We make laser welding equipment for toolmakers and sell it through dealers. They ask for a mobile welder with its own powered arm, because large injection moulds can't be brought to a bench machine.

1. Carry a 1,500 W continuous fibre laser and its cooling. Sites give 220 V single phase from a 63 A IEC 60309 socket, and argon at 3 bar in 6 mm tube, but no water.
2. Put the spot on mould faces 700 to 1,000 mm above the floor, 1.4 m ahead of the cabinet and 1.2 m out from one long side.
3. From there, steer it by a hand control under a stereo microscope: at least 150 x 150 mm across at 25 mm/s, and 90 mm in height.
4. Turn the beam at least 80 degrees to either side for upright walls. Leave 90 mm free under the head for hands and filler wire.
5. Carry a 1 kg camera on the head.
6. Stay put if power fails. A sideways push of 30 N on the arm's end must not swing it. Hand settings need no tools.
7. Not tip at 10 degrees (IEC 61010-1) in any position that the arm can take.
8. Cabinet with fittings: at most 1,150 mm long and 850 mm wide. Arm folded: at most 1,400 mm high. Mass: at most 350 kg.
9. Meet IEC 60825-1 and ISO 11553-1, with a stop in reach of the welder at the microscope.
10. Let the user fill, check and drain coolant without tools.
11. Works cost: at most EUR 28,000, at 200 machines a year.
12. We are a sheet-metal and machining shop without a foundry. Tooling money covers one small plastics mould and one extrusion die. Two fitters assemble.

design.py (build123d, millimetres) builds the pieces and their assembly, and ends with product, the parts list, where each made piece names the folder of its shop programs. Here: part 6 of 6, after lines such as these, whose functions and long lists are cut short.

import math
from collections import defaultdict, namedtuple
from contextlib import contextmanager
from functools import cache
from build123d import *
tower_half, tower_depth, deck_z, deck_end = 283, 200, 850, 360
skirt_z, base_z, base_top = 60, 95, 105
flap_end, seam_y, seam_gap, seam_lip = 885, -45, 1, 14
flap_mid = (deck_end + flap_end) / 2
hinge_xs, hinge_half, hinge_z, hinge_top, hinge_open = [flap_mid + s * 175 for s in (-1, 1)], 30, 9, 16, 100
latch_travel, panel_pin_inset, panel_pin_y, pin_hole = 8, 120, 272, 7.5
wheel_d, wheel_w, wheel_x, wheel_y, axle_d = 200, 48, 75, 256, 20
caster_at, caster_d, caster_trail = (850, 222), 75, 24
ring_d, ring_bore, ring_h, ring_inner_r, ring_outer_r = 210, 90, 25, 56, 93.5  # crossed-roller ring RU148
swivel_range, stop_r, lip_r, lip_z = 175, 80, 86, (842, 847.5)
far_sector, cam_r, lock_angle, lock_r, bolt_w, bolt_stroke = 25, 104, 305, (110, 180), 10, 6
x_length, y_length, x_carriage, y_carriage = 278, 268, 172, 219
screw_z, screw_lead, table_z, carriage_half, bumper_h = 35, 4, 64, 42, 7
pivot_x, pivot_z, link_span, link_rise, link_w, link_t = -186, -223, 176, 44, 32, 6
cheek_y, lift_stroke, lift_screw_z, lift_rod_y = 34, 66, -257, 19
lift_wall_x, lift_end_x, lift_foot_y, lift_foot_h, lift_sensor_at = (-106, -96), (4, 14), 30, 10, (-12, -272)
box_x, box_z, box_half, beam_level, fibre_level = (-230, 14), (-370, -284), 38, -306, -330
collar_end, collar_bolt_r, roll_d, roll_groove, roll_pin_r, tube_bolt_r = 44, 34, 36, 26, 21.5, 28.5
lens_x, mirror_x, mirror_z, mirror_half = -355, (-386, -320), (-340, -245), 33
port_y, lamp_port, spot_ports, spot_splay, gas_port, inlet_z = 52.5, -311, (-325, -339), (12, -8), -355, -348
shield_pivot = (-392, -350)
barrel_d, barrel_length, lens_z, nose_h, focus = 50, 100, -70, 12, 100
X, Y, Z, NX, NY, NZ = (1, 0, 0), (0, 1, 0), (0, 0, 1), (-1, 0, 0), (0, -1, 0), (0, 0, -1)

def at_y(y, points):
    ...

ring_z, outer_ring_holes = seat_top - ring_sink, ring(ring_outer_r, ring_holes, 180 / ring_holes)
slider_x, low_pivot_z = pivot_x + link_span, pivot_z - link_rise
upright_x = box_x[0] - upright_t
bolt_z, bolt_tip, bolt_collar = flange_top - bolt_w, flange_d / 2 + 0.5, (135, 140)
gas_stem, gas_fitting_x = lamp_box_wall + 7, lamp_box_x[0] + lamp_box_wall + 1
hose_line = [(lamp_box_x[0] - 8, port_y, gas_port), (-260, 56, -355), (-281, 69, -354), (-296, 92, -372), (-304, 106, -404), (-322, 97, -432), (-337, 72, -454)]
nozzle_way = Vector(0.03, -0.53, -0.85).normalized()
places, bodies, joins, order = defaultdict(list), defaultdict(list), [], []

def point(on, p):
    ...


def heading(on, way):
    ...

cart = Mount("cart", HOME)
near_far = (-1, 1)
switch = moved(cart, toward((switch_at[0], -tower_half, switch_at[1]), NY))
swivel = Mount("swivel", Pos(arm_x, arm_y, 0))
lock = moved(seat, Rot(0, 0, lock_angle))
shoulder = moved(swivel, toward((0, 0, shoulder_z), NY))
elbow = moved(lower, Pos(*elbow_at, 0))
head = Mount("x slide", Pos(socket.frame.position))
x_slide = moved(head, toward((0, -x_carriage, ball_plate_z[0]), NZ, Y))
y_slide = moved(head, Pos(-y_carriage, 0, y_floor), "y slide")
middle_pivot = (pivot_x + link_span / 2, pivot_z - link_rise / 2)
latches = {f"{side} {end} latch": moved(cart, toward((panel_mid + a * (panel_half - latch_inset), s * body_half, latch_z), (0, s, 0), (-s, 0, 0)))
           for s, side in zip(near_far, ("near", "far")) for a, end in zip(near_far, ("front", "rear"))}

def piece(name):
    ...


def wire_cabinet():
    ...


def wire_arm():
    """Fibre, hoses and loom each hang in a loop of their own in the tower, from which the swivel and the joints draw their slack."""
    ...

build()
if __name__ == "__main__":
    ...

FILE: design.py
    def hinge(name, on, moves, mount, at, axis, **more):
        return {"name": name, "type": "hinge", "on": on, "moves": moves, "at": point(mount, at), "axis": heading(mount, axis), **more}

    def slide(name, on, moves, mount, at, axis, travel):
        return {**hinge(name, on, moves, mount, at, axis), "type": "slide", "range": travel}

    def stroke(length, carriage_x):
        return [carriage_half + bumper_h - carriage_x, length - carriage_half - bumper_h - carriage_x]

    x_range, y_range = stroke(x_length, x_carriage), [-v for v in reversed(stroke(y_length, y_carriage))]
    gear_ratio, lift_lead = 160, 1
    product = {
        "name": "Mobile fibre laser mould welder with folding arm",
        "yearly": 200,
        "pieces": {name: piece(name) for name in places},
        "bodies": dict(bodies),
        "joins": joins,
        "joints": [
            hinge("swivel", "cart", "swivel", swivel, (0, 0, ring_z + ring_h / 2), Z, range=[-swivel_range, swivel_range], holds_by=["Shoe lining-1", "Swivel foot-1"], after={"sector bolt": bolt_stroke}),
            slide("sector bolt", "cart", "sector bolt", lock, (lock_r[0] + 10, 0, bolt_z + bolt_w / 2), X, [0, bolt_stroke]),
            hinge("shoulder", "swivel", "lower link", shoulder, (0, 0, 0), Z, range=[-62, 73]),
            hinge("elbow", "lower link", "upper link", elbow, (0, 0, 0), NZ, range=[-78, 70]),
            hinge("shoulder rotor", "swivel", "shoulder rotor", shoulder, (0, 0, 0), Z),
            hinge("elbow rotor", "lower link", "elbow rotor", elbow, (0, 0, 0), NZ),
            # The neck swings 45 degrees every way about the socket's axis: tilt and lean are each given with the other at 0
            {"name": "ball", "type": "ball", "on": "upper link", "moves": "x slide", "at": point(head, (0, 0, 0)), "axis": list(Z),
             "range": {"tilt": [-4, 83], "lean": [-22, 22], "turn": [-180, 180]}, "holds_by": ["Ball piston-1", "Ball stud-1"]},
            slide("x", "x slide", "saddle", x_slide, (x_carriage, 0, 12), X, x_range),
            hinge("x screw", "x slide", "x screw", x_slide, (x_length, 0, screw_z), X),
            slide("y", "saddle", "y slide", y_slide, (y_carriage, 0, 12), X, y_range),
            hinge("y screw", "y slide", "y screw", y_slide, (y_length, 0, screw_z), X),
            hinge("outer links", "y slide", "outer links", head, (pivot_x, 0, pivot_z), Y),
            hinge("inner links", "outer links", "inner links", head, *at_y(0, [middle_pivot]), Y),
            hinge("box pivot", "inner links", "optics box", head, (pivot_x, 0, low_pivot_z), Y),
            slide("lift", "optics box", "lift slider", head, (slider_x, 0, lift_screw_z), NX, [0, lift_stroke]),
            hinge("lift screw", "optics box", "lift screw", head, (lift_wall_x[0], 0, lift_screw_z), X),
            hinge("roll", "optics box", "head", head, (upright_x - roll_groove, 0, beam_level), X, range=[-90, 90], holds_by=["Roll screw-1", "Beam tube-1"]),
            hinge("shield", "head", "shield", head, (shield_pivot[0], 0, shield_pivot[1]), Y, range=[-7, 111], holds_by=["Shield knob-1", "Mirror plate-1"]),
            *[hinge(f"{side} wheel", "cart", f"{side} wheel", cart, (wheel_x, s * wheel_y, wheel_d / 2), Y) for s, side in zip(near_far, ("near", "far"))],
            *[hinge(f"{side} caster", "cart", f"{side} caster", cart, (caster_at[0], s * caster_at[1], base_z - 11), Z) for s, side in zip(near_far, ("near", "far"))],
            *[hinge(f"{side} caster wheel", f"{side} caster", f"{side} caster wheel", cart, (caster_at[0] + caster_trail, s * caster_at[1], caster_d / 2), Y) for s, side in zip(near_far, ("near", "far"))],
            hinge("main switch", "cart", "main switch", switch, (0, 0, 10), Z, range=[0, 90], holds_by=["Main switch knob-1", "Main switch-1"]),
            hinge("flap", "cart", "flap", cart, (flap_mid, seam_y, deck_z + hinge_z), NX, range=[0, hinge_open], holds_by=["Flap leaf-1", "Hinge leaf-1"]),
            *[{**slide(name, "cart", name, latch, (0, 0, -4), NY, [0, latch_travel]), "holds_by": [f"Latch slider-{k}", f"Panel latch-{k}"]} for k, (name, latch) in enumerate(latches.items(), 1)],
        ],
        "loops": [
            {"between": ["outer links", "lift slider"], "at": point(head, (slider_x, 0, low_pivot_z)), "axis": list(Y)},
            {"between": ["y slide", "inner links"], "type": "slot", "along": list(X), "at": point(head, (slider_x, 0, pivot_z)), "axis": list(Y)},
        ],
        "couples": [
            {"follows": "shoulder rotor", "drive": "shoulder", "ratio": -gear_ratio, "between": ["Wave generator-1", "Flexspline-1"], "unit": True},
            {"follows": "elbow rotor", "drive": "elbow", "ratio": -gear_ratio, "between": ["Wave generator-2", "Flexspline-2"], "unit": True},
            {"follows": "x screw", "drive": "x", "ratio": -360 / screw_lead, "between": ["X ball screw-1", "X ball nut-1"], "unit": True},
            {"follows": "y screw", "drive": "y", "ratio": 360 / screw_lead, "between": ["Y ball screw-1", "Y ball nut-1"], "unit": True},
            {"follows": "lift screw", "drive": "lift", "ratio": 360 / lift_lead, "between": ["Lift screw-1", "Lift nut-1"], "unit": True},
        ],
        "stops": [
            *[{"joint": "swivel", "at": s * swivel_range, "between": ["Stop pin-1", "Stop finger-1"]} for s in near_far],
            *[{"joint": "sector bolt", "at": at, "between": ["Sector bolt-1", "Sector lock-1"]} for at in (0, bolt_stroke)],
            *[{"joint": "roll", "at": s * 90, "between": ["Roll stop pin-1", "Roll collar-1"]} for s in near_far],
            {"joint": "flap", "at": 0, "between": ["Flap-1", "Top frame-1"]},
            {"joint": "flap", "at": hinge_open, "between": ["Flap leaf-1", "Hinge leaf-1"]},
            {"joint": "x", "at": x_range[0], "between": ["Carriage-2", "Slide bumper-4"]},
            {"joint": "x", "at": x_range[1], "between": ["Carriage-2", "Slide bumper-3"]},
            {"joint": "y", "at": y_range[0], "between": ["Carriage-1", "Slide bumper-1"]},
            {"joint": "y", "at": y_range[1], "between": ["Carriage-1", "Slide bumper-2"]},
            *[{"joint": "lift", "at": at, "between": ["Dowel 8x12-1", "Lift cheek-1"]} for at in (0, lift_stroke)],
            *[{"joint": name, "at": at, "between": [f"Latch slider-{k}", f"Panel latch-{k}"]} for k, name in enumerate(latches, 1) for at in (0, latch_travel)],
        ],
        # Joints: 4.6 N m x 160 x 0.75; the peak is the gear's. Slides: 0.25 N m at speed on a lead of 4; lift: 0.5 N m on a self-locking lead of 1 at 20%.
        "drives": [
            {"joint": "shoulder", "by": ["Joint stator-1", "Joint rotor-1"], "rated": 550, "peak": 840, "speed": 6, "brake": True},
            {"joint": "elbow", "by": ["Joint stator-2", "Joint rotor-2"], "rated": 550, "peak": 840, "speed": 6, "brake": True},
            {"joint": "x", "by": ["Slide motor-2", "Slide motor shaft-2"], "rated": 300, "peak": 500, "speed": 25, "brake": True},
            {"joint": "y", "by": ["Slide motor-1", "Slide motor shaft-1"], "rated": 300, "peak": 500, "speed": 25, "brake": True},
            {"joint": "lift", "by": ["Lift motor-1", "Lift screw-1"], "rated": 620, "peak": 850, "speed": 6},
            {"joint": "sector bolt", "by": ["Sector lock-1", "Sector bolt-1"], "rated": 8, "peak": 15, "speed": 100},
        ],
        "tools": [{"on": "Nose ring-1", "at": point(head, (lens_x, 0, mirror_z[0] - barrel_length - nose_h - focus)), "payload_kg": 1}],
        # With the head level, the cart stands to 10 degrees or more wherever the boom may go. With the head tilted outward at full reach it stands
        #   only to about 9.5, so the reach monitor has yet to be set to stop the ball 1.35 m from the swivel's axis. The cart's sprung bolt stops the swivel 25 degrees to the far side; beyond that angle
        #   the cam keeps the bolt back. The reach monitor, a two-channel safety controller, reads both joints' encoders and both of the bolt's contacts.
        #   It opens the stop circuit if the ball goes more than 400 mm behind the swivel's axis, or more than 650 ahead of it unless both contacts
        #   say that the bolt has dropped; and it feeds the bolt's coil only within those 650. The main board slows the boom before these limits.
        "rolls": {"along": list(X), "wheels": [["near wheel", "Wheel-1"], ["far wheel", "Wheel-2"], ["near caster wheel", "Caster wheel-1"], ["far caster wheel", "Caster wheel-2"]]},
        # Supply: 220 V, 35 A at full power, by a 63 A plug and a cord of 3 x 10 mm2; terminal block, main switch, filter and contactors are of 63 A and
        #   wired in 10 mm2 behind the breaker C50. The frame is earthed at its own screw; a second screw bonds the door, the deck, the lid, its flap,
        #   both side panels and the rear panel.
        #   220 V: chiller 8 A and logic supply through the branch breaker C16, in 2.5 and 1.5 mm2. Behind two contactors in series, the laser source's
        #     23 A through its breaker C32 in 3 x 6 mm2, and the drive supply through its breaker C6 in 3 x 0.75 mm2.
        #   48 V 10 A, drive supply: two servo drives, 15 A and 30 A peak; each has its motor's power, encoder and 24 V brake lead.
        #     All six leads and both trunks rise through the hollow swivel, from a loop in the tower that takes up its twist.
        #     The shunt regulator across this bus takes what the boom gives back as it is lowered.
        #   24 V 10 A, logic supply: main board, galvo drive, reach monitor and safety relay; through the relay, the three stepper drives (2.2 A each)
        #     with the X and Y brakes, the emission lamp behind the brow's window, and the pedal. It also feeds both servo drives' logic, encoders and
        #     brake outputs, so that the reach monitor reads the joints while the contactors are open.
        #   5 V 1 A, main board: its processor and converters, and the pendant's joystick and buttons.
        # Stop circuit: the stop buttons on console, pedal and pendant, key switch, room interlock and reach monitor in two channels on the safety relay. It drops
        #   both contactors, opens the source's own interlock, the stepper supply and both safe-torque-off inputs, and so sets all four brakes. It closes
        #   again only on the console's reset button, and only if both mirror contacts have fallen back. The laser's gate input is fed through the pedal.
        #   The pedal's 5 m of lead and the pendant's 3.8 m reach the microscope at full stretch; the welder has the pendant's stop button at hand.
        # Main board: RS-485 to servo drives and screen; the pendant's three axes and three buttons; step and direction to the stepper drives and the
        #   spot adjuster; laser gate and power (0 to 10 V); two swing signals (+-5 V) to the galvo drive; chiller's flow contact; pedal; gas valve;
        #   shutter and lamps; home switches; the sector lock's coil and switch.
        # Head: two trunks from the arm terminals to the junction box in the upper link, 16 x 0.5 mm2 for motors and brakes and 28 x 0.14 screened for
        #   signals; then a lead each to the X, Y and lift motors (X and Y with their brakes' cores), three home switches, scanner, spot adjuster, dial,
        #   shutter and three lamps.
        # Water and argon: three tubes in a conduit of 21 slide through the deck's hose guide, and a weight in their loop draws them back. The water
        #   passes the fibre's plug and then the collimator.
        # Fibre: it has a way of its own, through the swivel's slot and over the guides on the far side, and is nowhere bent under a radius of 100.
        #   Its plug passes the slot and the flange under the tip; all guides, sleeves and the bend limiter are open or split, and go on round it.
        # Air: the chiller draws through both side panels, the floor and the shelf, and blows out through the foam duct and the rear panel's slots.
        "cables": wire_cabinet() + wire_arm(),
        "order": order,
        "show": [
            {"move": {"swivel": 30, "shoulder": 52, "elbow": 24, "ball.tilt": 28}, "seconds": 2},
            {"move": {"lift": lift_stroke, "x": -50, "y": 30, "roll": 25}, "seconds": 1},
            {"light": True, "seconds": 0.2},
            {"move": {"x": 55}, "seconds": 0.8, "steady": True},
            {"move": {"y": 130}, "seconds": 0.8, "steady": True},
            {"light": False, "seconds": 0.2},
            {"move": {"swivel": 0, "shoulder": 0, "elbow": 0, "ball.tilt": 0, "lift": 0, "x": 0, "y": 0, "roll": 0}, "seconds": 1.6},
        ],
        "spec": {
            "grams": 341000, "volts": 220, "watts": 7600,
            "flows": [{"of": "argon", "bar": 3, "in": point(head, (gas_fitting_x + 15, port_y, gas_port)), "out": point(head, Vector(hose_line[-1]) + nozzle_way * 97), "bore": 3}],
        },
    }
